We need a floor cleaning robot for cleaning contractors. They run the machines themselves in shops, clinics and offices, and pay for every repair. In one pass it should sweep, vacuum, scrub and dry a hard floor, so nobody has to follow it with a mop. It works among people, so it must find its own way, stop when it touches someone and stay off stairs. It also needs a red stop button that kills every motor. Emptying, rinsing and pulling hair out of the brushes must need no tools. It'll clip door frames all day, and that mustn't wreck it.

Numbers: sweep at least 500 mm wide, scrub at least 300 mm, and dry whatever it wets, at up to 1 m/s. It carries 12.5 litres of clean water and has a waste tank of the same size, so allow for 25 kg of water. Six hours of light cleaning on one charge, at 52 V. Ramps up to 7 degrees, door strips up to 10 mm. While cleaning, with everything that sticks out, it stays within 750 mm long, 650 wide and 650 high. Dry mass 75 kg at most, so two people can get it into a van. A dead one has to be pushed away by hand, with a grip at least 800 mm above the floor that takes a 200 N push. It parks on our existing dock, which wants two contacts at the tail, each 55 mm wide and 6 high, centred 86 and 110 mm above the floor.

We'll build 1,000 a year. It's a premium machine, but cheap repairs will sell it more than a low price. We're a sheet-metal and assembly shop. That volume pays for plastic moulds, but not for stamping dies.

# The design

**What the floor and the ramp ask**

The specified mass is 61 kg dry. My budget by assembly comes to 65 kg, so I size for 65 + 25 = 90 kg.

- Ramp: 90 · 9.81 · sin 7° = 108 N. With 40 N allowed for rolling and rubbing, that is 148 N, or 6.1 N m at each of two 165 mm wheels.
- Foot of the ramp: the casters stand 246 mm ahead of the drive axle and 277 mm behind it. With the axle at the bend, the floor lies 246 · tan 7° · 277/523 = 16 mm below the drive wheels.
- Hand push: 200 N at the end of the handle.
- Battery: 52 V · 20 Ah = 1,040 Wh, which allows 173 W for six hours.

**One pass, in order**

From the nose: two side brushes, the sweeping roller, the drive axle, the scrubbing roller, the squeegee. The side brushes reach 582 mm across and throw dirt in front of a 340 mm roller. With the wheels in the middle, the robot turns on the spot. Battery, tanks and handle stack above.

| Choice | Taken | Alternative | Why it loses |
|---|---|---|---|
| Scrubbing | one 340 × 70 mm roller | two 170 mm discs | less than 140 mm is free between the deck's links and the squeegee |
| Drive wheels | vertical slides | fixed | 16 mm in the air at the ramp's foot |
| | | 100 mm trailing arm | 7 N m / 0.1 m shifts the tyre load by 70 N |
| Tanks | side by side | stacked | the lower one is trapped under the upper |
| Handle | three stages | fixed | at 800 mm it breaks the 650 mm limit |
| | | one stage | its tube would end about 200 mm above the floor, inside the battery |

**Keeping the tyres loaded**

Each hub motor's axle is clamped to an aluminium block on two 12 mm rods, with 19 mm of droop and 8 mm of bump. Two springs give 89 N each; with the unit's own weight, that puts 215 N on a tyre. The ramp then needs a grip of 148 / 430 = 0.34. If the robot rocks on its drive wheels alone, each carries 441 N. At a 63 mm lever over two rods, that is 13.9 N m a rod, or 82 MPa at most.

| Axis | Needs | Has |
|---|---|---|
| Drive wheel | 6.1 N m | 7 rated, 15 peak; two 6003 bearings |
| Scrubbing roller | 30 N · 0.5 · 35 mm = 0.5 N m | 0.9 N m through a 3:1 belt; 608 bearings |
| Deck lift | 6 kg · 9.81 · 18 mm = 1.1 N m | 3.5 N m, self-locking worm |
| Side brush | to be measured | 0.6 N m rated |

**Decks that float, and a squeegee that gives way**

Both rollers hang on parallel links and rise 25 mm. A slotted link lets the lowered deck rest on the floor by its own weight. The squeegee floats separately on two sprung posts, so a worn brush hardly changes the blades' load.

The blades span 2 · 1,250 · sin 12.95° = 560 mm, well past the wet 340 mm. Guide rollers at the tips meet door frames before the blades do. The squeegee then slides 25 mm sideways, and a harder blow pulls its two knobs out of open slots, at an estimated 100 N on a tip. At the nose, a rubber bumper covers a switch strip on a 4 × 20 mm steel bar, tied to the deck by four stays.

**Water and air**

Clean water drips from eight 0.8 mm holes at 0.2 l/min. Dirty water rises through a standpipe into the waste tank, and a float shuts the air off before the fan can draw water. A relief valve limits the vacuum to 8 kPa, which is still 0.008 · 288 · 269 = 620 N on the tank's side. How far the flat 4.5 mm wall sags and creeps under that has to be worked out; it may need ribs. A second fan serves the dust box and blows out through a HEPA filter.

**A handle that hides between the tanks**

The stem slopes back 38° and extends 3 · 110 = 330 mm, which brings the bar from 544 to 804 mm. Another 120 mm would bring it to 899 mm, where a push of about 150 N tips the robot, instead of 171 N. A 200 N push gives 200 · cos 38° · 384 mm = 61 N m where the outer tube leaves its sleeve. At that slotted section, 38 × 40 × 1.6 mm, the stress is about 30 MPa. A lever behind the left door frees both wheel brakes without current.

**Pieces, for 1,000 a year**

| Pieces | Material | Process | What it asks of the shape |
|---|---|---|---|
| Main deck, lift tower, deck frames, hangers | S235, 3 mm | laser, bend, powder coat | straight bends, welded ribs |
| Bulkhead, rear frame, shelves, handle trusses | galvanised DX51D, 2 mm | laser, bend | clinch nuts, as the sheet is too thin for threads |
| Shells and skirts | PC-ABS, 3 mm | injection moulding | draft; slides for the windows at nose and tail |
| Roller hoods, squeegee frame | PA6-GF30 | injection moulding | draft, open undersides |
| Tanks | HDPE, 4.5 mm | rotomoulding | 22 mm corners |
| Tank tray, caps | PP | injection moulding | ribs, draft |
| Dust box | ABS | injection moulding | separate lid |
| Blades | natural rubber, 3 mm | die cutting | flat strips, bent to the arc by steel bands |
| Axle blocks and caps | 6061 | milling | two set-ups |
| Handle tubes | 6061 | sawn extrusion | one section per stage |

The hub motors, casters, gear motors, fans, pumps, battery, drives, computer, lidars and cameras are bought.

**Cables and hoses**

The hub motors' leads leave through their hollow axles. Leads to the lifting decks have slack. The squeegee's hose swings in a 108 × 48 mm slot in the main deck. The handle's cable is coiled inside the stem, with separate turns for each stage.

The stop button and the bumper's relay are wired in series. Either one drops the supply to every motor, and the wheel brakes close. The computer stays on.

**Assembly and repair**

The main deck is welded and coated first. The tower with both cleaning decks, and then the wheel units, go in from below. Battery, frames, electronics, shells and tanks follow. The shells come off as separate panels, so a scrape costs one panel.

Two compromises fall on the workshop. Changing the battery means removing the handle with its trusses, and the tank tray; a cheaper way to it has to be worked out. The wheel units' screws lie on the deck, under the tank shelf; they need an easier way in as well.

**Check against the brief**

| Target | Verdict |
|---|---|
| Sweep 500, scrub 300 mm | met: 582 and 340 mm |
| Dry what it wets | to be tested; the blades overlap the roller by 110 mm a side |
| 1 m/s | met: 116 rpm · π · 0.165 m |
| 12.5 l clean water | met as capacity: about 12.9 l to the brim; a little stays below the valve's mouth |
| Waste tank of the same size | missed in use: same shell, but the float shuts at about 10 l; tank, pipes and lid must rise 2.5 l / (183 · 279 mm) = 49 mm |
| Six hours, 52 V | missed: holds only up to 173 W. With everything at its rating it is about 0.9 hours. Driving, scrubbing and electronics take 40 + 40 + 50 W before the fans, the sweeping roller and the side brushes, so the battery must grow, by 4 kg and 2 l per 100 W (1,040 Wh fill 3.6 l now); the 10 kg left below 75 kg allow 250 W more at most. What these three draw is to be measured, and room for the battery to be found |
| 7° ramp | torque met: at 100 kg, with the larger battery, it takes (120 + 40) · 0.0825 / 2 = 6.6 N m, of 7 rated and 15 peak; grip on wet floors to be tested. With the longer nose, the ramp's foot takes 306 · tan 7° · 277/583 = 18 of the 19 mm of droop, to be tested on worn tyres |
| 10 mm strip | missed from standing, to be tested with a run-up: a 50 mm caster needs a push of 1.3 times its load. Full and from standing that is some 295 N, and the tyres grip with 215 N. Larger wheels find no room between squeegee and tail, so the robot backs off and takes the strip at 0.3 m/s: it then carries ½ · 90 · 0.3² = 4 J, and lifting the caster takes 295 / 1.3 · 0.01 = 2.3 J |
| 750 × 650 × 650 mm | met: about 680 × 589 × 585 mm, and 611 mm wide with the squeegee pushed aside. The longer nose and the higher tank make it up to 740 × 589 × 634 mm; the larger battery must find its room within that |
| 75 kg dry | met as drawn: 61 kg specified, 65 kg by budget; the larger battery and the other changes must share the 10 kg left |
| Grip at 800 mm, 200 N | height and strength met: 804 mm, about 30 MPa where 6061-T6 yields at some 240. Tipping missed: empty and with its wheels blocked, it tips forward at about 61 · 9.81 · 230 / 804 = 171 N. The front caster must move 60 mm forward, with the whole nose, so that the cliff sensors stay ahead of it: 61 · 9.81 · 290 / 804 = 216 N, to be tested |
| Dock contacts | size and height met: 55 × 6 mm at 86 and 110 mm. At 13 mm deep the lower one would lie 0.1 mm behind the skirt, so they are 15 mm deep and stand about 2 mm out of it; touch with the dock is to be tested, and the switch strip that the tail needs must let the dock reach them |
| Stop button | met in the circuit |
| Find its way, stop on touch, stairs | stop on touch missed at the sides and tail, which need a switch strip; the rest is to be tested |
| Daily care without tools | met: magnets hold the doors and the dust box, thumb screws the rollers' ends, knobs the squeegee, and the tanks lift out; replacing a side brush takes a hex key |
| Door-frame knocks | to be tested |
| Premium price, cheap repairs | not costed; parts and repair hours have to be priced before release |

Stopping from 1 m/s takes about 0.21 m at a grip of 0.5, and twice that down a 7° ramp. The front cliff sensors look down only some 80 mm ahead of the caster's contact, and a touched person would be pushed along. So the lidars and the low camera slow the robot first: without a clear view ahead, to 0.3 m/s, where 0.1 s to react and the braking take 0.3 · 0.1 + 0.21 · 0.3² = 0.05 m, and further near people, on ramps or on wet floors. The rear cliff sensors look less than 20 mm past casters that haven't swung round yet, so it must back up at 0.1 m/s at most: 0.1 · 0.1 + 0.21 · 0.1² = 0.012 m. The sides and tail need a switch strip too; its way past the doors, the dock contacts and the squeegee's tips has to be worked out. The higher tank, the larger battery, a cheaper way to it and an easier one to the wheel units' screws, the longer nose and this strip are not in the model below; all of them must be made before its release.

Two more weak spots. At a ramp's crest the wheels would need 16 mm of bump, or 18 with the longer nose, and have 8, so the robot rocks over it. Springs, hangers and the deck's wheel slots must be redrawn for 10 mm more, which isn't in the model yet either. And a clean tank lasts about an hour (12.5 / 0.2), so a six-hour shift needs refills.

design.py (build123d, millimetres) builds the pieces and their assembly, and ends with product, the parts list, where each made piece names the folder of its shop programs. Its other words: bodies: what moves as one, the first standing still; joins: how the copies of a body hold; joints: a tree, each at 0 in the pose drawn; stops: copies that meet at the end of a range; loops: pins that close a linkage; couples: gears, screws, belts and cables; rolls: how it runs on the floor; springs: their two ends; cables: drawn only; order: each copy with the way it comes from, and how far; show: about six seconds of the product at work; along: threaded on before the wire is fixed; carries: the load of its use; yearly: how many are made in a year; spec: the ratings, loads, sizes and flows of such a product; drives: what moves each axis; tools: tool points with their payload. Part 1 of 6:

FILE: design.py
"""Pro R, a floor robot that sweeps, vacuums, scrubs and dries. The nose is toward -Y, the drive axle at y = 0."""
import math
from functools import cache

from build123d import *


CUT, COMMON = Mode.SUBTRACT, Mode.INTERSECT
UP, DOWN, LEFT, RIGHT, FORE, AFT = (0, 0, 1), (0, 0, -1), (-1, 0, 0), (1, 0, 0), (0, -1, 0), (0, 1, 0)
SIDES = (-1, 1)
FAR = 700
CLEAR = {3: 3.4, 4: 4.5, 5: 5.5, 6: 6.6, 8: 9}  # clearance holes; a hole at a screw's own size is tapped
PILOT = {2.2: 1.7, 2.9: 2.3, 3.5: 2.8}  # for thread-forming screws
NUT_HOLE = {3: 4.2, 4: 5.4, 5: 6.4, 6: 8.7}  # for self-clinching nuts, where a sheet is thinner than its screw

# White shells
WALL, DRAFT, GAP = 3, 1.2, 0.6
SKIN_Z, HALF_W, NOSE, TAIL, TOP = 200, 246, -297, 320, 568
CORNER_R, SHOULDER_R, BROW_R = 58, 46, 7
BROW_Y, BROW_ANGLE = -142, 40
HEM_Z, REAR_HEM_Z, LID_Z = 212, 238, 521
FRONT_SEAM, REAR_SEAM = -59, 247
GLASS, GLASS_AT, GLASS_SINK = (284, 162, 14), -98, 1
DOME_AT, DOME_R, DOME_DEPTH = (-187, -159), 22, 56
EYE, EYE_Z, EYE_LENS_Z = (31, 122), 357, 388
STRIP, STRIP_Y, STRIP_DEPTH, BUTTON_X, STOP_SINK = (258, 68), -101, 10, 93, 6
STRIP_RIM, STRIP_GASKET = 8.6, 2  # the rim squeezes its gasket by 30%
RECESS_X, RECESS_Y, RECESS_Z, RECESS_R, CRADLE = 187, 258, 494, 9, (168, 294, 525)
POD_Z, POD_SIZE, POD_DEPTH, POD_LENS_Z = 415, (116, 47), 19, 403
LEVEL_Y, LEVEL_Z, LEVEL = 173, 381, (24, 217)
HEM_TABS = (-180, 0, 180)

# Grey skirts, waist and bumper
SKIRT_Z, SKIRT_REAR_Z, SKIRT_W, CREASE_Z, FLARE = 42, 56, 247.5, 91, 21
WAIST_Z, SKIRT_TOP, SKIRT_LEDGE, LEDGE_T = 171, 210, 34, 4.5
WEDGE, WEDGE_FOOT, WEDGE_LEAN = ((52, -215), (229, -66)), 24, 2
BUMPER_Z, BUMPER_W, BUMPER_NOSE, BUMPER_END = (34, 66), 252, -325, -208
BUMPER_WALL, EDGE, BUMPER_BAR, BAR_Z, BAR_END, STAY_X = 3.6, (5, 16), (4, 20), 47, -216, (66, 166)  # switch strip and steel bar behind the rubber
BAR_IN = BUMPER_WALL + EDGE[0] + BUMPER_BAR[0]
SONAR_X, SONAR_Z, SONAR = 131, 99, (32, 17)
LOW_EYE_Z, LOW_EYE, LOW_EYE_DEPTH = 78.5, (90, 24), 19
WAIST_LIDAR_Y = -262
DOOR_Y, DOOR_TOP, DOOR_MAGNETS = (-205, -88), 158, ((-185, 151), (-108, 151))
ARCH_Y, ARCH_TOP = (90, 232), 82  # lets the squeegee rise and the scrubbing roller slide out
CONTACT_Z, CONTACT, PORT_Z, OVAL_Z, TRIANGLE_Z = (86, 110), (55, 6, 15), 133, 169, 190

# Chassis and upper frame
PLATE, THIN = 3, 2
DECK_Z, DECK_W, DECK_Y = WAIST_Z - WALL, 236, (-288, 303)
UNDER_Z = DECK_Z - PLATE
BULKHEAD_Y, REAR_FRAME_Y, WING_X, SHELF_Z = -96, 252, 231, 274
TAB_Z, REAR_TAB_Z, NOSE_SHELF_Z, NOSE_POST_Y = 550, 481, 282, -268
BATTERY, BATTERY_Y, BATTERY_PAD = (210, 170, 100), 1, (3, 2)  # the pad: free and squeezed
RIB_Y, RIB_DEPTH, STOOL_W = -220, 20, 52

# Running gear
WHEEL_D, WHEEL_W, TRACK = 165, 44, 392
AXLE_Z, AXLE_D, AXLE_FLATS = WHEEL_D / 2, 17, 14
# Each wheel slides straight up and down on two rods, so neither driving nor braking changes its load
STRUT_X, AXLE_BLOCK, BLOCK_Z, WHEEL_TRAVEL = 133, (50, 112, 60), 50, (-19, 8)  # droop for the foot of a ramp, and bump
SEAT_Z, BLOCK_TOP = AXLE_Z + AXLE_FLATS / 2, BLOCK_Z + AXLE_BLOCK[2]
ROD_D, ROD_Y, LINEAR_BEARING, BUFFER_T, BUFFER_BORE = 12, 42, (21, 57), 4, 12.4  # an LM12LUU bearing on each rod
HANGER_X, HANGER_FLOOR, SPRING_Z = (-33, 27), BLOCK_Z + WHEEL_TRAVEL[0] - BUFFER_T, BLOCK_TOP + 2
PIN_D, CLIP_GROOVE, BUSH_FLANGE, END_PLAY = 8, (6, 0.75), 1, 0.6  # the play at each end takes the bends' scatter and the powder coat
CASTER_AT, CASTER_H, CASTER_D, CASTER_TRAIL = ((0, -246), (-138, 277), (138, 277)), 64, 50, 16
BRUSH_AT, BRUSH_R, TUFTS, TUFT_ROOT, TUFT_DROOP, BRISTLE_D = (207, -260, 36), 84, 10, (11, -11), 23, 2.4

# Cleaning decks, each drawn about its roller's line on the floor
ROLLER_Y, ROLLER_D, ROLLER_L, CORE = 135, 70, 340, (40, 34)
ROLLER_Z = ROLLER_D / 2
CHEEK_X, FRAME_Z, HOOD_W, HOOD_HEM, THROAT = 179, 82, 40.5, 14, (80, 24)
BELT_PITCH, TEETH, BELT_CENTRES, BELT_X, BELT_TAKE_UP, MOTOR_Z = 3, (15, 45), 66, (189, 195), 1.2, 55
MOTOR_Y = -math.sqrt(BELT_CENTRES**2 - (MOTOR_Z - ROLLER_Z) ** 2)
DUST_X, DUST_Y, DUST_H, DOCK_AT = (-215, 72), (-66, 38), 48, (98, 13)  # 0.7 litres; it is drawn out with the deck lowered
DRIP_X = range(-140, 141, 40)
LIFT, KEYHOLE, EAR_X, EAR_Y, EAR_Z, TOWER_Y = 25, 28, 73, 57, (30, 62), 12
YOKE_RUN = ROLLER_Y - EAR_Y - TOWER_Y
YOKE_L, YOKE_ANGLE = math.hypot(YOKE_RUN, LIFT / 2), math.degrees(math.atan2(LIFT / 2, YOKE_RUN))
CRANK_AT, CRANK_R, CRANK_X = (-66, 138), 18, (20, 30)
CRANK_HALF = math.degrees(math.asin(LIFT / 2 / CRANK_R))
CRANK_PIN = (CRANK_AT[0] - CRANK_R * math.cos(math.radians(CRANK_HALF)), CRANK_AT[1] - LIFT / 2)
DECK_PIN = (EAR_Y - ROLLER_Y, EAR_Z[1])
LINK_L = math.dist(CRANK_PIN, DECK_PIN)

# Squeegee
SQUEEGEE_Y, SQUEEGEE_R, SQUEEGEE_HALF, SQUEEGEE_W, SQUEEGEE_Z = 222, 1250, 13.2, 26, (12, 26)  # its tips stay behind the roller's way out
BLADE_T, BLADE_TOP, BAND_T, BLADE_SCREW_Z, BLADE_ANGLES = 3, 25, 1.5, 18.5, (-12, -7.2, -2.4, 2.4, 7.2, 12)
GUIDE_ANGLE, GUIDE_OUT, GUIDE_D, GUIDE_Z, KNOB_ANGLE, KNOB_Z = 12.4, 5, 50, 35, 1.5, 35
# It floats on two posts under the deck, pressed down by 22 N of springs and weight, which leaves the roller 30 N of its own at any wear;
# a guide roller pushes it aside along two rods, and a harder blow pulls its knobs out of their open slots
FLOAT, SIDE_TRAVEL, POST_D, POST_AT = (-6, 4), 25, 10, (67, 184.5)
SHOE_T, SHOE_Y, SHOE_Z = 15, (177, 191.3, 205), (25, 55, FRAME_Z - PLATE - FLOAT[1])
SLIDE_Y, SLIDE_Z, SLIDE_EAR = 197, (47, 67), 22
SHOE_X = POST_AT[0] - SHOE_T / 2

# Coil springs: wire, outside, active coils, free and fitted length
COILS = {
    "Wheel spring": (2, 22, 14, 113, UNDER_Z - PLATE - SPRING_Z),  # 89 N each: 215 N on a tyre, and weight is left on all three casters
    "Float spring": (1, 13, 10, 36, FRAME_Z - PLATE - SHOE_Z[1]),  # 6 N each
    "Centring spring": (0.8, 13, 8, 63, SHOE_X - SLIDE_EAR - BUSH_FLANGE),  # 25 N from all four at full side travel
}

# Tanks and air
TANK, TANK_X, TANK_Y, TANK_WALL, TANK_R = (192, 288, 269), 129, 100, 4.5, 22
TANK_Z = SHELF_Z + 5
MOUTH, MOUTH_Y, CAP_SINK = (132, 136, 32), 54, 10
STRAP_Y, STRAP_HOLES, WELL_NUT_D = -48, 120, 9.5  # a tank's carrying strap
INLET_AT, AIR_AT, VALVE_AT, PIPE, PIPE_L = (-15, 70), (28, 12), (-55, 15), (32, 26), 243
SOCKET_D, FAN_BOX, DRY_FAN_AT = 40, (96, 90), (85, -156)
EXHAUST_HOOD, HOOD_WALL = ((18, 152), (-260, -102), FAN_BOX[1] + 15), 2.5
EXHAUST_FILTER, EXHAUST_AT, EXHAUST_PORT = (90, 44), (104, -234), (66, 34)

# Handle and lid
BAR_AT, BAR, GRIP_D, GRIP_X, STEM_ANGLE = (286, 544), (25, 364), 33, (39.5, 185.5), 38
TUBE_WALLS, STROKES = (3, 1.6, 1.6, 1.6), (110, 110, 110)
TUBES = ((45, 47, 15.5, -318, -54), (38, 40, 12, -298, -50), (34, 36, 10, -256, -48), (30, 32, 8, -230, 15.5))  # width, depth, radius, ends
STOP_RISE, SPINE_BOLT, DETENT_D, LOCK_PIN_D, RELEASE_ROD_D, RELEASE_TRAVEL = 8, -311, 8, 6, 3, 3
RELEASE, RELEASE_PROUD = ((-22, 22), (-13, 3.5), 3.5), 3
BARREL_R, BARREL_X, NECK_END, POD_WALL, ROCKER_S = 25, 39, -47, 2.5, -28
CONSOLE_TILT, CONSOLE_FACE, KEYS_X, KEYS_Y, LAMPS_X, LAMPS_Y = 8, 36, (-22, 0, 22), -10, (-12, -4, 4, 12), 6
RELEASE_FOOT, RELEASE_SEAT = TUBES[3][4] + RELEASE_TRAVEL, 2.3 - BAR[0] / 2  # the button's spring stands inside the bar, round the rod
COILS["Release spring"] = (0.5, 5, 14, 36, RELEASE_FOOT - RELEASE_SEAT)  # 3 N
HINGE_X, HINGE_AT, LID_OPEN = 172, (-72, 560), 100

# Boards: size and screw pattern
CONTROL_BOARD, CONTROL_HOLES = (160, 100), (150, 90)
POWER_BOARD, POWER_HOLES = (130, 64), (120, 54)
HANDLE_BOARD, HANDLE_HOLES = (56, 26), ((-22, 8), (22, 8))
BOARD_T, STANDOFF, HANDLE_PCB_Y = 1.6, 10, -5
CONTROL_PLUGS = {name: (x + k * dx, y + k * dy) for names, x, y, dx, dy in (  # named after what is plugged in
    ("Converter, Sweep lift, Right brush, Left brush, Scrub lift, Clean pump, Waste pump, Contactor", -63, -42, 18, 0),
    ("Stop button, Power button, Stem switch, Handle, Clean level, Waste level, Dock sensor, Right sonar, Left sonar", -60, 42, 15, 0),
    ("Front right cliff, Front left cliff, Rear right cliff, Rear left cliff", 21, 32, 12, 0),
    ("Power board, Right light, Left light, Tail light", -73, -24, 0, 16),
    ("Safety relay, Wheel drive, Brush drive, Computer", 73, -24, 0, 16)) for k, name in enumerate(names.split(", "))}
POWER_PLUGS = {"Main fuse": (-36, 21), "Contactor": (-12, 21), "Wheel drive": (14, 21), **{name: (x, -22) for name, x in (
    ("Charge diodes", -44), ("Converter", -22), ("Control board", -4), ("Brush drive", 14), ("Dry fan", 31), ("Wet fan", 48))}}
HANDLE_PLUGS = {"Control board": (0, -9), "Rocker": (12, -9)}


def tan(angle):
    return math.tan(math.radians(angle))


def polar(r, angle):
    return r * math.cos(math.radians(angle)), r * math.sin(math.radians(angle))


def lean(z):
    """How far the drafted skin has drawn in at height z."""
    return (z - SKIN_Z) * tan(DRAFT)


def at(x, y, z, way=UP):
    """A place whose +Z points along way; its X stays the product's X where it can."""
    return Location(Plane((x, y, z), x_dir=(0, way[0], 0) if way[0] else RIGHT, z_dir=way))


def grid(w, h, z=0):
    return [Pos(sx * w / 2, sy * h / 2, z) for sx in SIDES for sy in SIDES]


def ring(r, count, start=0, z=0):
    return [Pos(*polar(r, start + k * 360 / count), z) for k in range(count)]


def on(frames, places):
    """Each of places in each of frames."""
    frames, places = ([v] if isinstance(v, Location) else v for v in (frames, places))
    return [f * p for f in frames for p in places]


def into(frame, places):
    """Places of the product, as the piece that stands at frame sees them."""
    return on(frame.inverse(), places)


# Faces and frames that pieces stand on
HERE = Location()
FLIP = Rot(180, 0, 0)
BROW = Pos(0, BROW_Y, TOP) * Rot(BROW_ANGLE, 0, 0)


def front_face(z, x=0):
    return Pos(x, NOSE + lean(z), z) * Rot(90 - DRAFT, 0, 0)


def rear_face(z):
    return Pos(0, TAIL - lean(z), z) * Rot(0, 0, 180) * Rot(90 - DRAFT, 0, 0)


def side_face(side, y, z):
    return Pos(side * (HALF_W - lean(z)), y, z) * Rot(0, 0, 90 * side) * Rot(90 - DRAFT, 0, 0)


def skirt_in(z):
    return (z - SKIRT_Z) * tan(DRAFT)


def skirt_nose(z):
    return NOSE + (z - CREASE_Z) * tan(DRAFT if z > CREASE_Z else FLARE)


def flare_face(z):
    return Pos(0, skirt_nose(z), z) * Rot(90 - FLARE, 0, 0)


def tail_face(z):
    return Pos(0, TAIL - skirt_in(z), z) * Rot(0, 0, 180) * Rot(90 - DRAFT, 0, 0)


def on_squeegee(angle, z, out=0):
    """A place on the squeegee's arc; its Y points away from the arc's centre."""
    return Pos(0, SQUEEGEE_Y - SQUEEGEE_R) * Rot(0, 0, -angle) * Pos(0, SQUEEGEE_R + out, z)


HALVES = [HERE, Rot(0, 0, 180)]  # the sweeping half of the robot, and the scrubbing half
DECKS = on(HALVES, Pos(0, -ROLLER_Y, 0))
DRIVE_END, IDLE_END = at(0, 0, ROLLER_Z, RIGHT), at(0, 0, ROLLER_Z, LEFT)
MOTOR_END = at(0, MOTOR_Y, MOTOR_Z, RIGHT)
BELT_LINE = DRIVE_END * Rot(0, 0, math.degrees(math.atan2(MOTOR_Z - ROLLER_Z, MOTOR_Y)))
YOKES = [Pos(0, EAR_Y - ROLLER_Y, z) * Rot(YOKE_ANGLE, 0, 0) for z in EAR_Z]
LIFT_AXIS = at(0, *CRANK_AT, LEFT) * Rot(0, 0, -CRANK_HALF)
LIFT_LINK = at(CRANK_X[0] - 0.5, *CRANK_PIN, LEFT) * Rot(0, 0, math.degrees(math.atan2(DECK_PIN[1] - CRANK_PIN[1], CRANK_PIN[0] - DECK_PIN[0])))
STRUTS = [Pos(s * STRUT_X, 0, 0) * Rot(0, 0, 90 - 90 * s) for s in SIDES]  # the X of each points at its wheel
RODS = [Pos(0, s * ROD_Y) for s in SIDES]
WHEELS = [at(s * TRACK / 2, 0, AXLE_Z, (s, 0, 0)) for s in SIDES]
CASTERS = [Pos(x, y, CASTER_H) for x, y in CASTER_AT]
BRUSHES = [Pos(s * BRUSH_AT[0], *BRUSH_AT[1:]) for s in SIDES]
TUFT_ROOTS = [Rot(0, 0, (k + 0.5) * 360 / TUFTS) * Pos(TUFT_ROOT[0], 0, TUFT_ROOT[1]) * Rot(0, 90 + TUFT_DROOP, 0) for k in range(TUFTS)]
GUIDES = [on_squeegee(s * GUIDE_ANGLE, GUIDE_Z, GUIDE_OUT) for s in SIDES]
POSTS = [Pos(s * POST_AT[0], POST_AT[1]) for s in SIDES]
SLIDE_RODS = [at(0, SLIDE_Y, z, RIGHT) for z in SLIDE_Z]
KNOB_SEATS = [on_squeegee(s * KNOB_ANGLE, KNOB_Z) for s in SIDES]
TANKS = [Pos(s * TANK_X, TANK_Y, TANK_Z) for s in SIDES]  # clean, waste
INLET, AIR = TANKS[1] * Pos(*INLET_AT), TANKS[1] * Pos(*AIR_AT)
VALVES = on(TANKS, Pos(*VALVE_AT))
FANS = [Pos(*DRY_FAN_AT, NOSE_SHELF_Z), Pos(0, 0, SHELF_Z - THIN - TANK_Z) * AIR * FLIP]
STEM = Pos(0, *BAR_AT) * Rot(-STEM_ANGLE, 0, 0)
CONSOLE = Pos(0, *BAR_AT) * Rot(0, 0, 180) * Rot(90 - CONSOLE_TILT, 0, 0)
HANDLE_PCB = Pos(0, HANDLE_PCB_Y, CONSOLE_FACE - 6.5 - BOARD_T)
HINGES = [Pos(s * HINGE_X, *HINGE_AT) for s in SIDES]
DOME = BROW * Pos(*DOME_AT)
LOW_EYE_SEAT = flare_face(LOW_EYE_Z) * Pos(0, 0, -LOW_EYE_DEPTH)
STRIP_SEAT = Pos(0, STRIP_Y, TOP)
CONTROL_PCB, POWER_PCB = (at(x, BULKHEAD_Y + THIN - STANDOFF, z, FORE) for x, z in ((112, 438), (-75, 345)))
DOCK_Y = DECK_Y[1]

# Bought cases with screwed-down ears: length, width, height and place
CASES = {
    "Computer": (130, 100, 42, at(-62, BULKHEAD_Y, 440, FORE)),
    "Wheel drive": (120, 84, 32, Pos(-72, 135, DECK_Z)),
    "Brush drive": (100, 70, 30, Pos(-75, -205, NOSE_SHELF_Z)),
    "Converter": (100, 46, 34, Pos(-72, 204, DECK_Z)),
    "Contactor": (44, 40, 48, Pos(-42, -152, DECK_Z)),
    "Main fuse": (36, 22, 22, Pos(22, -168, DECK_Z)),
    "Charge diodes": (60, 26, 20, Pos(138, 270, DECK_Z)),
    "Brake resistor": (60, 26, 26, Pos(-138, 270, DECK_Z)),
    "Safety relay": (44, 28, 40, Pos(-150, -145, NOSE_SHELF_Z) * Rot(0, 0, 90)),
}
DECK_CASES = [name for name, case in CASES.items() if case[3].position.Z == DECK_Z]
SHELF_CASES = ("Brush drive", "Safety relay")
SPEAKER = Pos(-85, -238, HEM_Z + WALL)  # sounds down into the waist
EXHAUST = Pos(*EXHAUST_AT, NOSE_SHELF_Z - THIN)
PUMPS = [Pos(-178, 175, DECK_Z) * Rot(0, 0, 90), Pos(56, 122, DECK_Z) * Rot(0, 0, 180)]
PUMP_FEET = [Pos(0, s * 26, THIN) for s in SIDES]
SOLENOIDS, SOLENOID_FEET, SOLENOID_PORT = [Pos(-184, 68, DECK_Z), Pos(165, 200, DECK_Z)], [Pos(0, s * 16, THIN) for s in SIDES], (17, 30)
BRAKE_RELEASE, RELEASE_FEET = Pos(208, -140, UNDER_Z) * FLIP, [Pos(0, s * 22, 2.5) for s in SIDES]  # behind the left door
SPOUT_CLIP, HOSE_COLLAR = at(205, BULKHEAD_Y + THIN, 470, AFT), Pos(160, -68, SHELF_Z)  # the drain hose hangs in front of the waste tank


def ears(name):
    return [Pos(s * (CASES[name][0] / 2 + 6), 0, THIN) for s in SIDES]


def case_screws(*names):
    return [p for name in names for p in on(CASES[name][3], ears(name))]


# Screws: each place is the middle of the face that bears on the work, the shank toward -Z
CASTER_SCREWS = on(FLIP, grid(56, 34, PLATE))
AXLE_SCREWS = grid(28, 36, BLOCK_TOP)
ROD_SCREWS = on(RODS, at(0, 0, HANGER_FLOOR - PLATE, DOWN))
HANGER_SCREWS = [Pos(s * 17, y, DECK_Z) for s in SIDES for y in (-70, 70)]
STRAP_SCREWS = [Pos(s * 121, y, DECK_Z + THIN) for s in SIDES for y in (-18, 18)]
TOWER_SCREWS = grid(40, 80, DECK_Z)
LIFT_MOTOR_SCREWS = [at(EAR_X, CRANK_AT[0] + y, CRANK_AT[1] + z, RIGHT) for y in (-9, 31) for z in (-13, 13)]
BRUSH_MOTOR_SCREWS = on(FLIP, ring(14, 3, 90))
HOOD_SCREWS = [at(s * 135, y, FRAME_Z - PLATE - WALL, DOWN) for s in SIDES for y in (-12, 12)]
HOUSING_SCREWS = ring(18.5, 3, 90, CHEEK_X + 3)
ROLLER_MOTOR_SCREWS = on(MOTOR_END, ring(12.5, 4, 45, CHEEK_X))
COVER_EARS = [at(CHEEK_X + THIN, y, z, RIGHT) for y, z in ((26, 57), (-40, 74.5))]
THUMB_SCREWS = [at(-CHEEK_X - PLATE, y, z, LEFT) for y, z in ((30, 71.5), (-30, 71.5))]
FLAP_FACE = Pos(0, -HOOD_W, HOOD_HEM) * Rot(89, 0, 0)
FLAP_SCREWS = [FLAP_FACE * Pos(x, 7, THIN + BAND_T) for x in range(-140, 141, 70)]
DOCK_SCREWS = [Pos(DOCK_AT[0] + x, DOCK_AT[1] + y, FRAME_Z + WALL) for x, y in ((30, 8), (0, -32))]
SADDLES = [Pos(s * 156, 0, FRAME_Z) for s in SIDES]
SADDLE_SCREWS = on(SADDLES, [Pos(0, s * 13, 3) for s in SIDES])
DUST_MAGNETS = [Pos(x, -38, FRAME_Z) for x in (-140, 25)]
POST_SCREWS = on(POSTS, Pos(0, 0, FRAME_Z))
POST_FEET = on(POSTS, at(0, 0, SHOE_Z[0] + FLOAT[0], DOWN))
BLADE_SCREWS = [on_squeegee(a, BLADE_SCREW_Z, s * (SQUEEGEE_W / 2 + BLADE_T + BAND_T)) * Rot(-90 * s, 0, 0) for s in SIDES for a in BLADE_ANGLES]
WAIST_SCREWS = [Pos(s * x, y, WAIST_Z + WALL) for s in SIDES for x, y in ((35, -199), (125, -137), (190, -82))]
WAIST_LIDAR_SCREWS = on(Pos(0, WAIST_LIDAR_Y, WAIST_Z + THIN), grid(46, 40))
SKIRT_WELLS = [Pos(x, y, DECK_Z + WALL) for s in SIDES for x, y in ((s * 224, 66), (s * 224, 205), (s * 65, 295))]
BULKHEAD_FEET = [Pos(x, BULKHEAD_Y - 12, DECK_Z + THIN) for x in (-55, 0, 55)]
REAR_FEET = [Pos(s * x, REAR_FRAME_Y - 11, DECK_Z + THIN) for s in SIDES for x in (105, 185)]
SHELF_FRONT = [at(x, BULKHEAD_Y, SHELF_Z - 13, FORE) for x in (-195, -125, 125, 195)]
SHELF_REAR = [at(x, REAR_FRAME_Y + THIN, SHELF_Z - 13, AFT) for x in (-195, -30, 30, 195)]
NOSE_SHELF_SCREWS = [at(s * x, BULKHEAD_Y + THIN, NOSE_SHELF_Z + 18, AFT) for s in SIDES for x in (70, 140)]
LIDAR_ARM_SCREWS = [at(DOME_AT[0] + s * 20, BULKHEAD_Y - PLATE, 385, FORE) for s in SIDES]
DOME_SCREWS = on(DOME * Pos(0, 0, -DOME_DEPTH - PLATE) * FLIP, grid(48, 36))
EYE_SCREWS = [at(0, NOSE_POST_Y + THIN, z, AFT) for z in (EYE_Z - 35, EYE_Z + 45)]
LOW_EYE_SCREWS = [Pos(s * 51, 0, THIN) for s in SIDES]
REAR_EYE_SCREWS = [rear_face(POD_LENS_Z) * Pos(s * 30, 0, -WALL) * FLIP for s in SIDES]
FAN_SCREWS = [Pos(s * 55, 0, 4) for s in SIDES]
EXHAUST_HOOD_SCREWS = [Pos(x + s * 7, y, NOSE_SHELF_Z + 4) for s, x in zip(SIDES, EXHAUST_HOOD[0]) for y in (-238, -124)]
EXHAUST_SCREWS = on(EXHAUST, [Pos(s * 39, 0, THIN) for s in SIDES])
SHELL_POSTS = [at(s * x, -72, TAB_Z - THIN, DOWN) for s in SIDES for x in (143, 202)]
REAR_PEGS, PEG_D = [at(s * x, 273, REAR_TAB_Z - THIN, DOWN) for s in SIDES for x in (75, 145)], 5.4
SIDE_SCREWS = {s: [at(s * (WING_X - THIN), y, z, (-s, 0, 0)) for y in (-42, 228) for z in (310, 440)] for s in SIDES}
CAP_SCREW_Z, UPPER_SCREW_Z, SHELL_TAB = 259, 480, 18


def flank_screws(y, *heights):
    return [at(s * (HALF_W - lean(z - 3)), y, z, (s, 0, 0)) for s in SIDES for z in heights]


def tab_x(z):
    """The outer face of the frame's tab for a screw through the flank at height z."""
    return HALF_W - WALL - lean(z + SHELL_TAB / 2)


FRONT_SHELL_SCREWS, FLANK_SCREWS = flank_screws(-74, CAP_SCREW_Z, UPPER_SCREW_Z), flank_screws(228, CAP_SCREW_Z)
CAP_SCREWS = [at(s * 110, TAIL - lean(CAP_SCREW_Z - 3), CAP_SCREW_Z, AFT) for s in SIDES]
PANEL_BRACKETS = [Pos(p.position.X, REAR_FRAME_Y + THIN, CAP_SCREW_Z) for p in CAP_SCREWS]
PANEL_BRACKET_SCREWS = [at(s * 8, THIN, -32, AFT) for s in SIDES]
STRIP_SCREWS = [at(s * 50, STRIP_Y, TOP - STRIP_DEPTH - WALL, DOWN) for s in SIDES]
HINGE_SCREWS = [at(s * 9, BULKHEAD_Y - HINGE_AT[0], -36, FORE) for s in SIDES]
LID_SCREWS = [at(0, y, -8, DOWN) for y in (34, 54)]
TRAY_SCREWS = [Pos(0, y, TANK_Z) for y in (130, 215)]
SPINE_FRONT = [at(s * 37, BULKHEAD_Y + 2 * THIN, z, AFT) for s in SIDES for z in (316, 372)]
SPINE_REAR = [at(s * 37, REAR_FRAME_Y - THIN, z, FORE) for s in SIDES for z in (312, 426)]
SPINE_BOLTS = [STEM * at(TUBES[0][0] / 2 + THIN, v, s, RIGHT) for v, s in ((0, SPINE_BOLT), (-TUBES[0][1] / 2 - 5, -125), (TUBES[0][1] / 2 + 5, -125))]
STEM_STOPS = [at(0, d / 2, low + STOP_RISE, AFT) for w, d, r, low, high in TUBES[1:]]
DETENTS = [at(0, 0, low + STOP_RISE, RIGHT) for w, d, r, low, high in TUBES[1:]]
POD_FRONT_SCREWS = [at(s * 5, -20, -38, FORE) for s in SIDES]
POD_REAR_SCREWS = [at(s * 24, BAR[0] / 2 + POD_WALL, 0, AFT) for s in SIDES]
CARRIER_SCREWS = [at(s * 28, DOCK_Y - 13, UNDER_Z - THIN, DOWN) for s in SIDES]
INSULATOR_SCREWS = [at(s * 38, DOCK_Y + 3, sum(CONTACT_Z) / 2, AFT) for s in SIDES]
CONTACT_SCREWS, CONTACT_STUD = [at(s * 19, 0, 0, FORE) for s in SIDES], at(0, 0, 0, FORE)
STRAP_SEATS = [Pos(s * STRAP_HOLES / 2, STRAP_Y, TANK[2]) for s in SIDES]
PORT_SCREWS = [at(s * 18, DOCK_Y + THIN, PORT_Z, AFT) for s in SIDES]
GROMMET_HOLE, DRAIN_HOLE, DRAIN = 28, 12, Pos(-20, 238, DECK_Z)  # of the tray
TRAY_DRAIN = DRAIN * Pos(0, 0, SHELF_Z - DECK_Z)
GROMMETS = [Pos(x, y, DECK_Z) for x, y in ((74, -149), (136, -96), (-164, 104), (108, 104), (0, 262), (16, 160))] + [at(4, BULKHEAD_Y, 344, FORE)]


# Features
def outline(points):
    """A face through points (x, y) or (x, y, corner radius)."""
    corners, spots = [], [Vector(p[0], p[1]) for p in points]
    for k, point in enumerate(points):
        here, r = spots[k], point[2] if len(point) > 2 else 0
        back, ahead = (spots[k - 1] - here).normalized(), (spots[(k + 1) % len(spots)] - here).normalized()
        half = math.acos(max(-1, min(1, back.dot(ahead)))) / 2
        run = r / math.tan(half)
        crown = here + (back + ahead).normalized() * (r / math.sin(half) - r) if r else None
        corners.append((here + back * run, crown, here + ahead * run))
    edges = []
    for (start, crown, end), following in zip(corners, corners[1:] + corners[:1]):
        if crown is not None:
            edges.append(Edge.make_three_point_arc(start, crown, end))
        if (following[0] - end).length > 1e-6:
            edges.append(Edge.make_line(end, following[0]))
    face = Face(Wire(edges))
    return face if face.normal_at().Z > 0 else Face(Wire([e.reversed(True) for e in reversed(edges)]))


def span(size, middle=0):
    return middle - size / 2, middle + size / 2


def rect(x, y, r=0):
    return outline([(x[0], y[0], r), (x[1], y[0], r), (x[1], y[1], r), (x[0], y[1], r)])


def oval(w, h, y=0):
    return rect(span(w), span(h, y), min(w, h) / 2)


def disc(d, x=0, y=0):
    return Pos(x, y) * Face(Wire.make_circle(d / 2))


def hull(r0, r1, apart):
    """Two circles on the X axis and their common tangents."""
    angle = math.degrees(math.acos((r0 - r1) / apart))
    (x0, y0), (x1, y1) = polar(r0, angle), polar(r1, angle)
    return Face(Wire([
        Edge.make_three_point_arc((x0, y0), (-r0, 0), (x0, -y0)), Edge.make_line((x0, -y0), (apart + x1, -y1)),
        Edge.make_three_point_arc((apart + x1, -y1), (apart + r1, 0), (apart + x1, y1)), Edge.make_line((apart + x1, y1), (x0, y0))]))


def both(points):
    """The right half of an outline, from the bottom up, with its mirror image."""
    return points + [(-p[0], *p[1:]) for p in reversed(points) if p[0]]


ACROSS, FACING = Location(Plane.YZ), Location(Plane.XZ)  # sketches in (y, z) that grow along +X, and in (x, z) along -Y


def solid(face, z, draft=0):
    """The face, drawn from z[0] to z[1]; with draft it shrinks on the way."""
    body = Solid.extrude_taper(face, (0, 0, abs(z[1] - z[0])), draft) if draft else Solid.extrude(face, (0, 0, abs(z[1] - z[0])))
    return Pos(0, 0, z[0]) * (body if z[1] > z[0] else body.mirror(Plane.XY))


def pad(face, z, places=HERE, mode=Mode.ADD, draft=0):
    add([p * solid(face, z, draft) for p in on(places, HERE)], mode=mode)


def pocket(face, z, places=HERE, draft=0):
    pad(face, z, places, CUT, draft)


def block(x, y, z, mode=Mode.ADD, r=0):
    pad(rect(x, y, r), z, mode=mode)


def holes(places, d, depth=20, start=0):
    """Round holes along each place's -Z."""
    pocket(disc(d), (start, -depth), places)


def turned(points, places=HERE, mode=Mode.ADD):
    """The outline (radius, z), revolved about Z."""
    body = Solid.revolve(FACING * outline(points), 360, Axis.Z)
    add([p * body for p in on(places, HERE)], mode=mode)


def bosses(places, screw, length, depth):
    """Screw bosses that begin a sheet's thickness past each screw's head, with their pilot holes."""
    pad(disc(2.2 * screw + 2 * length * tan(1)), (-THIN - length, -THIN), places, draft=1)
    holes(places, PILOT[screw], THIN + depth)


def posts(places, length, depth):
    """Cored posts that stand on a sheet, a sheet's thickness past each place."""
    pad(disc(7.7 + 2 * length * tan(1)), (-THIN - length, -THIN), places, draft=1)
    pocket(disc(3.2), (2, -THIN - depth), places, draft=1)


def folded(line, t, z, place=HERE):
    """Sheet that lies to the left of the line, bent at each corner with an inside radius of t."""
    spots = [Vector(*p) for p in line]
    lefts = [Vector(0, 0, 1).cross((b - a).normalized()) for a, b in zip(spots, spots[1:])]
    near, far = [line[0]], [tuple(spots[0] + lefts[0] * t)[:2]]
    for spot, a, b in zip(spots[1:], lefts, lefts[1:]):
        inward = a.cross(b).Z > 0
        near.append((spot.X, spot.Y, 2 * t if inward else t))
        far.append((*tuple(spot + (a + b) * (t / (1 + a.dot(b))))[:2], t if inward else 2 * t))
    pad(outline(near + [line[-1], tuple(spots[-1] + lefts[-1] * t)[:2]] + far[::-1]), z, place)


def side_view(place):
    return place.position.Y, place.position.Z


# The skin, from which the shells are cut
@cache
def skin(inset=0):
    with BuildPart() as body:
        pad(rect(span(2 * (HALF_W - inset)), (NOSE + inset, TAIL - inset), CORNER_R - inset), (SKIN_Z, TOP - inset), draft=DRAFT)
        fillet(body.faces().sort_by(Axis.Z)[-1].edges(), SHOULDER_R - inset)
        brow = Plane(BROW).offset(-inset)
        split(bisect_by=brow, keep=Keep.BOTTOM)
        fillet(body.faces().filter_by(brow)[0].edges(), BROW_R - inset)
    return body.solid()


@cache
def skirt(top, inset=0):
    def section(z):
        less = skirt_in(z) + inset
        return Pos(0, 0, z) * rect(span(2 * (SKIRT_W - less)), (skirt_nose(z) + inset, TAIL - less), CORNER_R - inset)

    with BuildPart() as body:
        loft([section(z) for z in (SKIRT_Z - 12, CREASE_Z, top - inset)], ruled=True)
        fillet(body.faces().sort_by(Axis.Z)[-1].edges(), WALL + 1 - inset)
    return body.solid()


@cache
def recess(grow=0):
    """The room for the stowed handle, with a cradle under each grip."""
    with BuildPart() as body:
        high = TOP + 10
        slack = (high - RECESS_Z) * tan(DRAFT) / 2
        pad(rect(span(2 * (RECESS_X + slack + grow)), (RECESS_Y - slack - grow, TAIL + 40)), (high, RECESS_Z - grow), draft=DRAFT)
        fillet(body.faces().sort_by(Axis.Z)[0].edges().filter_by(Axis.Y), RECESS_R + grow)
        for s in SIDES:
            x = sorted((s * (CRADLE[0] + grow), s * HALF_W))
            pocket(rect(x, (REAR_SEAM - 20, CRADLE[1] - grow), 6 - grow), (RECESS_Z - 10, CRADLE[2] - grow), draft=DRAFT)
    return body.solid()


def wedge(back, z):
    """What lies behind the waist's V-shaped wall, moved back by so much; it leans, for draft."""
    (x0, y0), (x1, y1) = WEDGE
    face = outline(both([(x0, y0, 25), (x1, y1), (HALF_W + 20, y1), (HALF_W + 20, 0)]))
    start = Pos(0, back + (HEM_Z - z[0]) * tan(WEDGE_LEAN), z[0]) * face
    return Solid.extrude(start, (0, -(z[1] - z[0]) * tan(WEDGE_LEAN), z[1] - z[0]))


def plumb(face, place, depth):
    """A cut in a sloping face, with upright walls so that it leaves the mould; its floor lies depth under the face."""
    return Solid.extrude(place * Pos(0, 0, -depth) * face, (0, 0, 25))


def level(face, place, depth, way):
    """A cut in an upright wall, along the way that its slide is drawn."""
    return Solid.extrude(place * Pos(0, 0, -depth) * face, Vector(way) * (depth + 40))


def strip_well(grow):
    return STRIP_SEAT * solid(oval(STRIP[0] + 2 * grow, STRIP[1] + 2 * grow), (0.5 - grow / 2, GAP - STRIP_DEPTH - grow), DRAFT)


def brow_windows():
    drop = WALL + 1
    shift = (drop - WALL / 2) * tan(BROW_ANGLE)
    return [plumb(rect(span(GLASS[0] - 44), span(GLASS[1] - 12, GLASS_AT - shift), 4), BROW, drop), plumb(disc(51, 0, -shift), DOME, drop)]


def eye_slide():
    return [level(oval(EYE[0] + GAP, EYE[1] + GAP), front_face(EYE_Z), 1, FORE), level(oval(EYE[0] - 6, EYE[1] - 6), front_face(EYE_Z), WALL + 1, FORE)]


@cache
def make_front_shell():
    with BuildPart() as shell:
        add(skin())
        add(skin(WALL), mode=CUT)
        block(span(FAR), (-FAR, FRONT_SEAM), (HEM_Z, FAR), COMMON)
        add(strip_well(WALL + GAP))
        add(strip_well(GAP), mode=CUT)
        pocket(disc(40), (0, -20), [STRIP_SEAT * Pos(x, 0) for x in (-BUTTON_X, 0, BUTTON_X)])
        holes(STRIP_SCREWS, CLEAR[3], 5, 1)
        posts(SHELL_POSTS, TOP - 2 - TAB_Z, 14)  # they stand on the bulkhead
        holes(FRONT_SHELL_SCREWS, CLEAR[4], 5, 1)
        shift = GLASS_SINK * tan(BROW_ANGLE)
        add(plumb(rect(span(GLASS[0] + GAP), span(GLASS[1] + GAP + shift, GLASS_AT - shift / 2), GLASS[2]), BROW, GLASS_SINK), mode=CUT)
        add(brow_windows(), mode=CUT)
        for cut in eye_slide():
            add(cut, mode=CUT)
    return shell.part


@cache
def make_side_panel(side):
    y, z = (FRONT_SEAM + GAP, REAR_SEAM - GAP), (HEM_Z, LID_Z - GAP)
    with BuildPart() as panel:
        corners = [(side * (HALF_W - lean(h) - t), h) for h, t in ((z[0], 0), (z[1], 0), (z[1], WALL), (z[0], WALL))]
        pad(outline(corners), (-y[1], -y[0]), FACING)
        for screw in SIDE_SCREWS[side]:
            room = HALF_W - lean(screw.position.Z) - WING_X
            bosses(screw, 3.5, room - 2, room - 1.8)
        holes(FLANK_SCREWS[side > 0], CLEAR[4], 5, 1)
        for h in (235, 500):  # stiffening ribs
            pad(rect(span(y[1] - y[0] - 16), span(1.8)), (0, 6), at(side * (HALF_W - lean(h) - 2), sum(y) / 2, h, (-side, 0, 0)), draft=1)
        add(level(oval(LEVEL[0] - 8, LEVEL[1] - 8), side_face(side, LEVEL_Y, LEVEL_Z), WALL + 1, (side, 0, 0)), mode=CUT)
    return panel.part


def rear_hem():
    """What is open under the rear panel's lower edge, between its three tabs."""
    with BuildPart() as room:
        block(span(FAR), (0, FAR), (0, REAR_HEM_Z))
        for x in HEM_TABS:
            block(span(30, x), (0, FAR), (REAR_HEM_Z - 7, FAR), CUT)
    return room.part


def lid_tongue(grow=0):
    return rect(span(2 * (RECESS_X + 1 + grow)), (REAR_SEAM - 20, RECESS_Y + 5 * grow))


def stem_gate():
    return solid(rect(span(51), (REAR_SEAM - 10, 282), 6), (TOP + 5, RECESS_Z - WALL - 1), 0.6)


@cache
def make_rear_panel():
    with BuildPart() as panel:
        add(skin() - recess())
        add(skin(WALL) - recess(WALL), mode=CUT)
        block(span(FAR), (REAR_SEAM, FAR), (0, FAR), COMMON)
        add(rear_hem(), mode=CUT)
        pocket(lid_tongue(GAP), (TOP - WALL - 0.5, FAR))
        add(stem_gate(), mode=CUT)
        pad(disc(PEG_D), (-THIN, 1.5), REAR_PEGS, draft=3)  # the panel hangs on these, and the two screws in the tail lock it
        posts(REAR_PEGS, RECESS_Z - 2 - REAR_TAB_Z, 11)
        holes(CAP_SCREWS, CLEAR[4], 5, 1)
        holes(REAR_EYE_SCREWS, CLEAR[3], 5, 1)
        holes(rear_face(POD_LENS_Z), 10, 5, 1)
    return panel.part


@cache
def make_lid():
    front = FRONT_SEAM + 2
    with BuildPart() as lid:
        add(skin())
        add(skin(WALL), mode=CUT)
        plan = [(HALF_W, front), (HALF_W, REAR_SEAM - GAP), (RECESS_X + 1, REAR_SEAM - GAP), (RECESS_X + 1, RECESS_Y, 3)]
        pad(outline(both(plan)), (LID_Z, FAR), mode=COMMON)
        pocket(outline([(REAR_SEAM - 2.6, LID_Z), (REAR_SEAM, LID_Z), (REAR_SEAM, HINGE_AT[1]), (REAR_SEAM - GAP, HINGE_AT[1])]), span(FAR), ACROSS)  # room to swing
        for x in (-120, 0, 120):  # ribs
            pad(rect(span(1.8, x), (front + 12, REAR_SEAM - 8)), (TOP - 2, TOP - 10), draft=1)
        for y in (15, 120, 225):
            pad(rect(span(370), span(1.8, y)), (TOP - 2, TOP - 9), draft=1)
        seats = on(HINGES, on(LID_SCREWS, Pos(0, 0, -1)))
        bosses(seats, 3.5, TOP - 2 - HINGE_AT[1] + 5, 11)
    return lid.part


@cache
def make_control_strip():
    with BuildPart() as strip:
        w, h = (v - 0.4 for v in STRIP)
        pad(oval(w, h), (-STRIP_RIM, 0), draft=DRAFT)
        pocket(oval(w - 5, h - 5), (-STRIP_RIM, -WALL), draft=DRAFT)
        turned([(0, -1), (27.5, -1), (23.5, -STOP_SINK - 2.5, 3), (0, -STOP_SINK - 2.5)], Pos(-BUTTON_X, 0))
        turned([(0, 1), (25.5, 1), (21.5, -STOP_SINK, 2), (0, -STOP_SINK)], Pos(-BUTTON_X, 0), CUT)
        holes([Pos(x, 0) for x in (-BUTTON_X, 0, BUTTON_X)], 22.3)  # IEC 60947-5-1 panel holes
        bosses(into(STRIP_SEAT, on(STRIP_SCREWS, Pos(0, 0, -1))), 2.9, STRIP_DEPTH - 2, 8.5)
    return strip.part


@cache
def make_strip_gasket():  # keeps what is spilt on the top out of the electronics
    with BuildPart() as gasket:
        pad(oval(*STRIP) - oval(STRIP[0] - 12, STRIP[1] - 12), (0, STRIP_GASKET))
    return gasket.part


@cache
def camera_hood(inset=0):
    drop = POD_LENS_Z - POD_Z
    with BuildPart() as body:
        loft([Pos(0, 0, -inset) * oval(POD_SIZE[0] - 2 * inset, POD_SIZE[1] - 2.2 * inset), Pos(0, 0, POD_DEPTH - inset) * oval(98 - 2 * inset, 22 - 2 * inset, drop + 0.5)], ruled=True)
        fillet(body.faces().sort_by(Axis.Z)[-1].edges(), 3 - inset)
    return body.solid()


@cache
def make_camera_pod():
    with BuildPart() as pod:
        add(camera_hood())
        add(camera_hood(2), mode=CUT)
        pocket(oval(86, 14, POD_LENS_Z - POD_Z), (POD_DEPTH - 3, POD_DEPTH + 1))
        pocket(disc(3), (0, POD_DEPTH), [Pos(s * 24, 16) for s in SIDES])  # vents
    return pod.part


BUMPER_HEM = BAR_Z + BUMPER_BAR[1] / 2 + 1


def bumper_gap():
    """Where the skirt gives way to the bumper's bar."""
    return solid(rect(span(FAR), (-FAR, DOOR_Y[0] + 2)), (0, BUMPER_HEM))


def front_slide():
    sonars = [at(s * SONAR_X, skirt_nose(SONAR_Z), SONAR_Z, FORE) * solid(oval(SONAR[0] - 2, SONAR[1] - 2), (-WALL - 1, 40)) for s in SIDES]
    return [*sonars, level(oval(LOW_EYE[0] - 3, LOW_EYE[1] - 3, 1.2), flare_face(LOW_EYE_Z), WALL + 1, FORE)]


DOORS = [HERE, Pos(0, sum(DOOR_Y)) * Rot(0, 0, 180)]


def doorway(less=0):
    """The opening in each side, wider at the bottom for draft."""
    return outline([(DOOR_Y[0] - 1 + less, 20), (DOOR_Y[1] + 1 - less, 20), (DOOR_Y[1] - 1 - less, DOOR_TOP - less, 8 - less), (DOOR_Y[0] + 1 + less, DOOR_TOP - less, 8 - less)])


@cache
def make_front_skirt():
    with BuildPart() as shell:
        add(skirt(WAIST_Z))
        add(skirt(WAIST_Z, WALL), mode=CUT)
        block(span(FAR), (-FAR, FRONT_SEAM), (SKIRT_Z, FAR), COMMON)
        add(wedge(WEDGE_FOOT, (DECK_Z - 1, WAIST_Z + 1)), mode=CUT)
        pocket(doorway(), (-FAR, -200), on(DOORS, ACROSS))
        add(bumper_gap(), mode=CUT)
        add(front_slide(), mode=CUT)
        holes(WAIST_SCREWS, CLEAR[4], 7)
        holes(WAIST_LIDAR_SCREWS, CLEAR[3], 6)
        holes(Pos(0, WAIST_LIDAR_Y, WAIST_Z + 1), 14, 5)
    return shell.part


DOOR_SEATS = [at(-DECK_W, y, z, RIGHT) for y, z in DOOR_MAGNETS]


@cache
def make_service_door():  # one reaches the dust box and the sweeping roller, the other the belt
    with BuildPart() as door:
        corners = [(skirt_in(z) + t - SKIRT_W, z) for z, t in ((SKIRT_Z, 0), (DOOR_TOP + 5, 0), (DOOR_TOP + 5, WALL), (SKIRT_Z, WALL))]
        pad(outline(corners), (0, 300), FACING)
        pad(doorway(GAP), (-FAR, 0), ACROSS, COMMON)
        pocket(oval(36, 16), (-FAR, 0), ACROSS * Pos(sum(DOOR_Y) / 2, SKIRT_Z))
        pad(disc(10), (-7, 0), DOOR_SEATS, draft=1)
        holes(DOOR_SEATS, 6.1, 3)
        pocket(disc(4), (-3, -6.5), DOOR_SEATS)
    return door.part


TRIANGLE = [(-16, 9.5, 3), (0, -15, 5), (16, 9.5, 3)]
OVAL, TETHER = (32, 17), 20


def tail_slide():
    windows = [(outline(TRIANGLE), TRIANGLE_Z), (oval(*OVAL), OVAL_Z), (disc(24), PORT_Z), (disc(3), PORT_Z + TETHER), *((rect(span(CONTACT[0] + 2), span(CONTACT[1] + 2), 3), z) for z in CONTACT_Z)]
    return [at(0, TAIL - skirt_in(z), z, AFT) * Rot(0, 0, 180) * solid(face, (-WALL - 1, 40)) for face, z in windows]


def rear_skirt_hem():
    """What is open under the rear skirt, seen from the side: the front skirt's room, the arch, and the raised tail."""
    front = FRONT_SEAM + GAP
    edge = [(-FAR, 0), (FAR, 0), (FAR, SKIRT_REAR_Z), (312, SKIRT_REAR_Z), (270, SKIRT_Z), (ARCH_Y[1] + 4, SKIRT_Z), (ARCH_Y[1], ARCH_TOP, 12), (ARCH_Y[0], ARCH_TOP, 12)]
    edge += [(ARCH_Y[0] - 4, SKIRT_Z), (front + 1.5, SKIRT_Z), (front, WAIST_Z + GAP), (-FAR, WAIST_Z + GAP)]
    return ACROSS * solid(outline(edge), span(FAR))


def rear_skirt_ramp():
    edge = [(-FAR, WAIST_Z + GAP), (-104, WAIST_Z + GAP), (-103.9, WAIST_Z + 3), (-66, WAIST_Z + 8, 26), (FRONT_SEAM + GAP, SKIRT_TOP + 2), (FRONT_SEAM + GAP, FAR), (-FAR, FAR)]
    return ACROSS * solid(outline(edge), span(FAR))

def skirt_mouth():
    return rect(span(2 * (HALF_W - 2 - SKIRT_LEDGE)), (-FAR, TAIL - 2 - SKIRT_LEDGE), 24)


@cache
def make_rear_skirt():
    with BuildPart() as shell:
        add(skirt(SKIRT_TOP))
        add(skirt(SKIRT_TOP, WALL), mode=CUT)
        add(skirt(SKIRT_TOP, WALL / 2) & solid(rect(span(FAR), span(FAR)), (SKIRT_TOP - LEDGE_T, FAR)))  # the thicker ledge leads the melt
        pocket(skirt_mouth(), (SKIRT_TOP - LEDGE_T - 1, FAR))
        add(rear_skirt_hem(), mode=CUT)
        add(rear_skirt_ramp(), mode=CUT)
        depth = SKIRT_TOP - DECK_Z - WALL
        pad(disc(15.5), (depth - 1, -WALL), SKIRT_WELLS, draft=1)  # screw wells
        pocket(disc(11), (depth + 1, 0), SKIRT_WELLS, draft=1)
        holes(SKIRT_WELLS, CLEAR[4], 4)
        add(tail_slide(), mode=CUT)
    return shell.part


CEILING_EDGE = WALL + lean(HEM_Z + WALL) + 0.3


def waist_width():
    return FACING * solid(outline(both([(HALF_W - 8, 0), (HALF_W - 6, HEM_Z), (HALF_W - CEILING_EDGE, HEM_Z), (HALF_W - CEILING_EDGE, FAR)])), (-FRONT_SEAM, FAR))


@cache
def make_waist_diffuser():
    wall, edge = 3.4, CEILING_EDGE
    with BuildPart() as part:
        pad(rect(span(2 * (HALF_W - edge)), (NOSE + edge, 50), CORNER_R - edge), (HEM_Z, HEM_Z + WALL))
        add(wedge(0, (WAIST_Z, HEM_Z + 1)))
        add(wedge(wall, (WAIST_Z + WALL, HEM_Z + 5)), mode=CUT)
        add(wedge(WEDGE_FOOT, (WAIST_Z - 1, HEM_Z)), mode=CUT)
        add(waist_width(), mode=COMMON)
        pocket(rect(span(3), span(28), 1.5), (0, -WALL), on(SPEAKER, [Pos(x, 0) for x in range(-12, 13, 6)]))  # grille
        pocket(rect(span(5), span(EXHAUST_PORT[1]), 2.5), (HEM_Z, HEM_Z + WALL), [Pos(EXHAUST_AT[0] + x, EXHAUST_AT[1]) for x in range(-32, 33, 8)])  # the dry fan blows out into the waist
        holes(WAIST_SCREWS, CLEAR[4], 4)
    return part.part


def light_band(inset):
    edge = 5 + inset
    return solid(rect(span(2 * (HALF_W - edge)), (0, TAIL - edge), CORNER_R - edge), (SKIRT_TOP - inset, REAR_HEM_Z + 4 - inset), DRAFT)


def light_mouth():
    return rect(span(2 * (HALF_W - 16)), (-20, TAIL - 16), CORNER_R - 16)


@cache
def make_rear_light():
    with BuildPart() as part:
        add(light_band(0))
        add(light_band(2.5), mode=CUT)
        pocket(light_mouth(), (SKIRT_TOP - 5, FAR))
        block(span(FAR), (REAR_SEAM, FAR), (0, FAR), COMMON)
    return part.part


def bumper_body(rows):
    """A loft through rows of (z, less at the sides, less at the nose)."""
    return Solid.make_loft([(Pos(0, 0, z) * rect(span(2 * (BUMPER_W - side)), (BUMPER_NOSE + nose, 0), CORNER_R + 4 - side)).outer_wire() for z, side, nose in rows], ruled=True)


@cache
def make_bumper():
    low, high = BUMPER_Z
    with BuildPart() as part:
        add(bumper_body([(low, 1.5, 1.5), (low + 3, 0, 0), (high - 6, 0.4, 0.4), (high, 3, 15)]))
        add(bumper_body([(low - 1, 3.2, 3.2), (high - 9, 3.6, 3.6), (high - 6, 8, 20)]), mode=CUT)
        add(skirt(WAIST_Z), mode=CUT)
        block(span(FAR), (-FAR, BUMPER_END), (0, FAR), COMMON)
        pocket(outline(both([(26, low - 1), (22, low + 2.5)])), (0, FAR), FACING)
    return part.part


def bumper_band(inset, t, h, end):
    """A strip that follows the bumper round both corners, so far inside its face."""
    plan = lambda less: rect(span(2 * (BUMPER_W - less)), (BUMPER_NOSE + less, 0), CORNER_R + 4 - less)
    with BuildPart() as band:
        pad(plan(inset) - plan(inset + t), span(h, BAR_Z))
        block(span(FAR), (-FAR, end), (0, FAR), COMMON)
    return band.part


@cache
def make_bumper_bar():
    return bumper_band(BUMPER_WALL + EDGE[0], *BUMPER_BAR, BAR_END)


@cache
def make_safety_edge():
    return bumper_band(BUMPER_WALL, *EDGE, BAR_END - 6)


@cache
def make_bumper_stay():
    """Leads a blow from the bumper's bar to the deck and its cross rib."""
    front, (low, high) = BUMPER_NOSE + BAR_IN, span(BUMPER_BAR[1], BAR_Z)
    with BuildPart() as stay:
        edge = [(front, low), (front + 14, low, 6), (RIB_Y, UNDER_Z - RIB_DEPTH + 2), (RIB_Y, UNDER_Z, PLATE + 1), (RIB_Y - 48, UNDER_Z), (front + 24, CREASE_Z, 20), (front + 9, high - 1, 3), (front, high - 1)]
        pad(outline(edge), span(PLATE), ACROSS)
    return stay.part


@cache
def make_eye_window():
    with BuildPart() as part:
        pad(oval(*EYE), (0, 1.5))
        holes(Pos(0, EYE_LENS_Z - EYE_Z, 2), 24)
    return part.part


@cache
def make_level_window():
    with BuildPart() as part:
        pad(oval(*LEVEL), (0, 3))
    return part.part


@cache
def make_beacon_window():
    with BuildPart() as part:
        pad(outline([(0.97 * x, 0.97 * y, r) for x, y, r in TRIANGLE]), (0, WALL))
    return part.part


@cache
def make_docking_window():
    with BuildPart() as part:
        pad(oval(OVAL[0] - 0.4, OVAL[1] - 0.4), (0, WALL))
    return part.part


@cache
def make_camera_trim():
    with BuildPart() as part:
        pad(oval(LOW_EYE[0] + 1, LOW_EYE[1] + 1), (0, 1))
        pocket(oval(LOW_EYE[0] - 4, LOW_EYE[1] - 4), (0, 1))
    return part.part


BEZEL = [(23.7, 0), (28.5, 0), (28.5, 1.5), (26.5, 3.5), (23.7, 3.5)]


@cache
def make_lidar_bezel():
    with BuildPart() as part:
        turned(BEZEL)
    return part.part


@cache
def make_port_flap():
    with BuildPart() as part:
        pad(hull(16, 3, 22), (0, 2), Rot(0, 0, 90))
        pad(disc(24.3), (0, -5))
        pocket(disc(19), (0, -5))
        turned([(0, 0), (1.5, 0), (1.5, -WALL - 0.2), (2, -WALL - 0.2), (1, -WALL - 2), (0, -WALL - 2)], Pos(0, TETHER))  # it hangs open on this barb
        turned([(7, 1.4), (8, 1.4), (8, 2), (7, 2)], mode=CUT)
    return part.part


# Chassis and frame
DUST_HOSE_HOLE = (DOCK_AT[0], DOCK_AT[1] - ROLLER_Y, 40)
HOSE_SLOT, HOSE_SLOT_AT = (108, 48), Pos(46, 200) * Rot(0, 0, -10)  # the squeegee's hose swings in it as the squeegee rises and slides
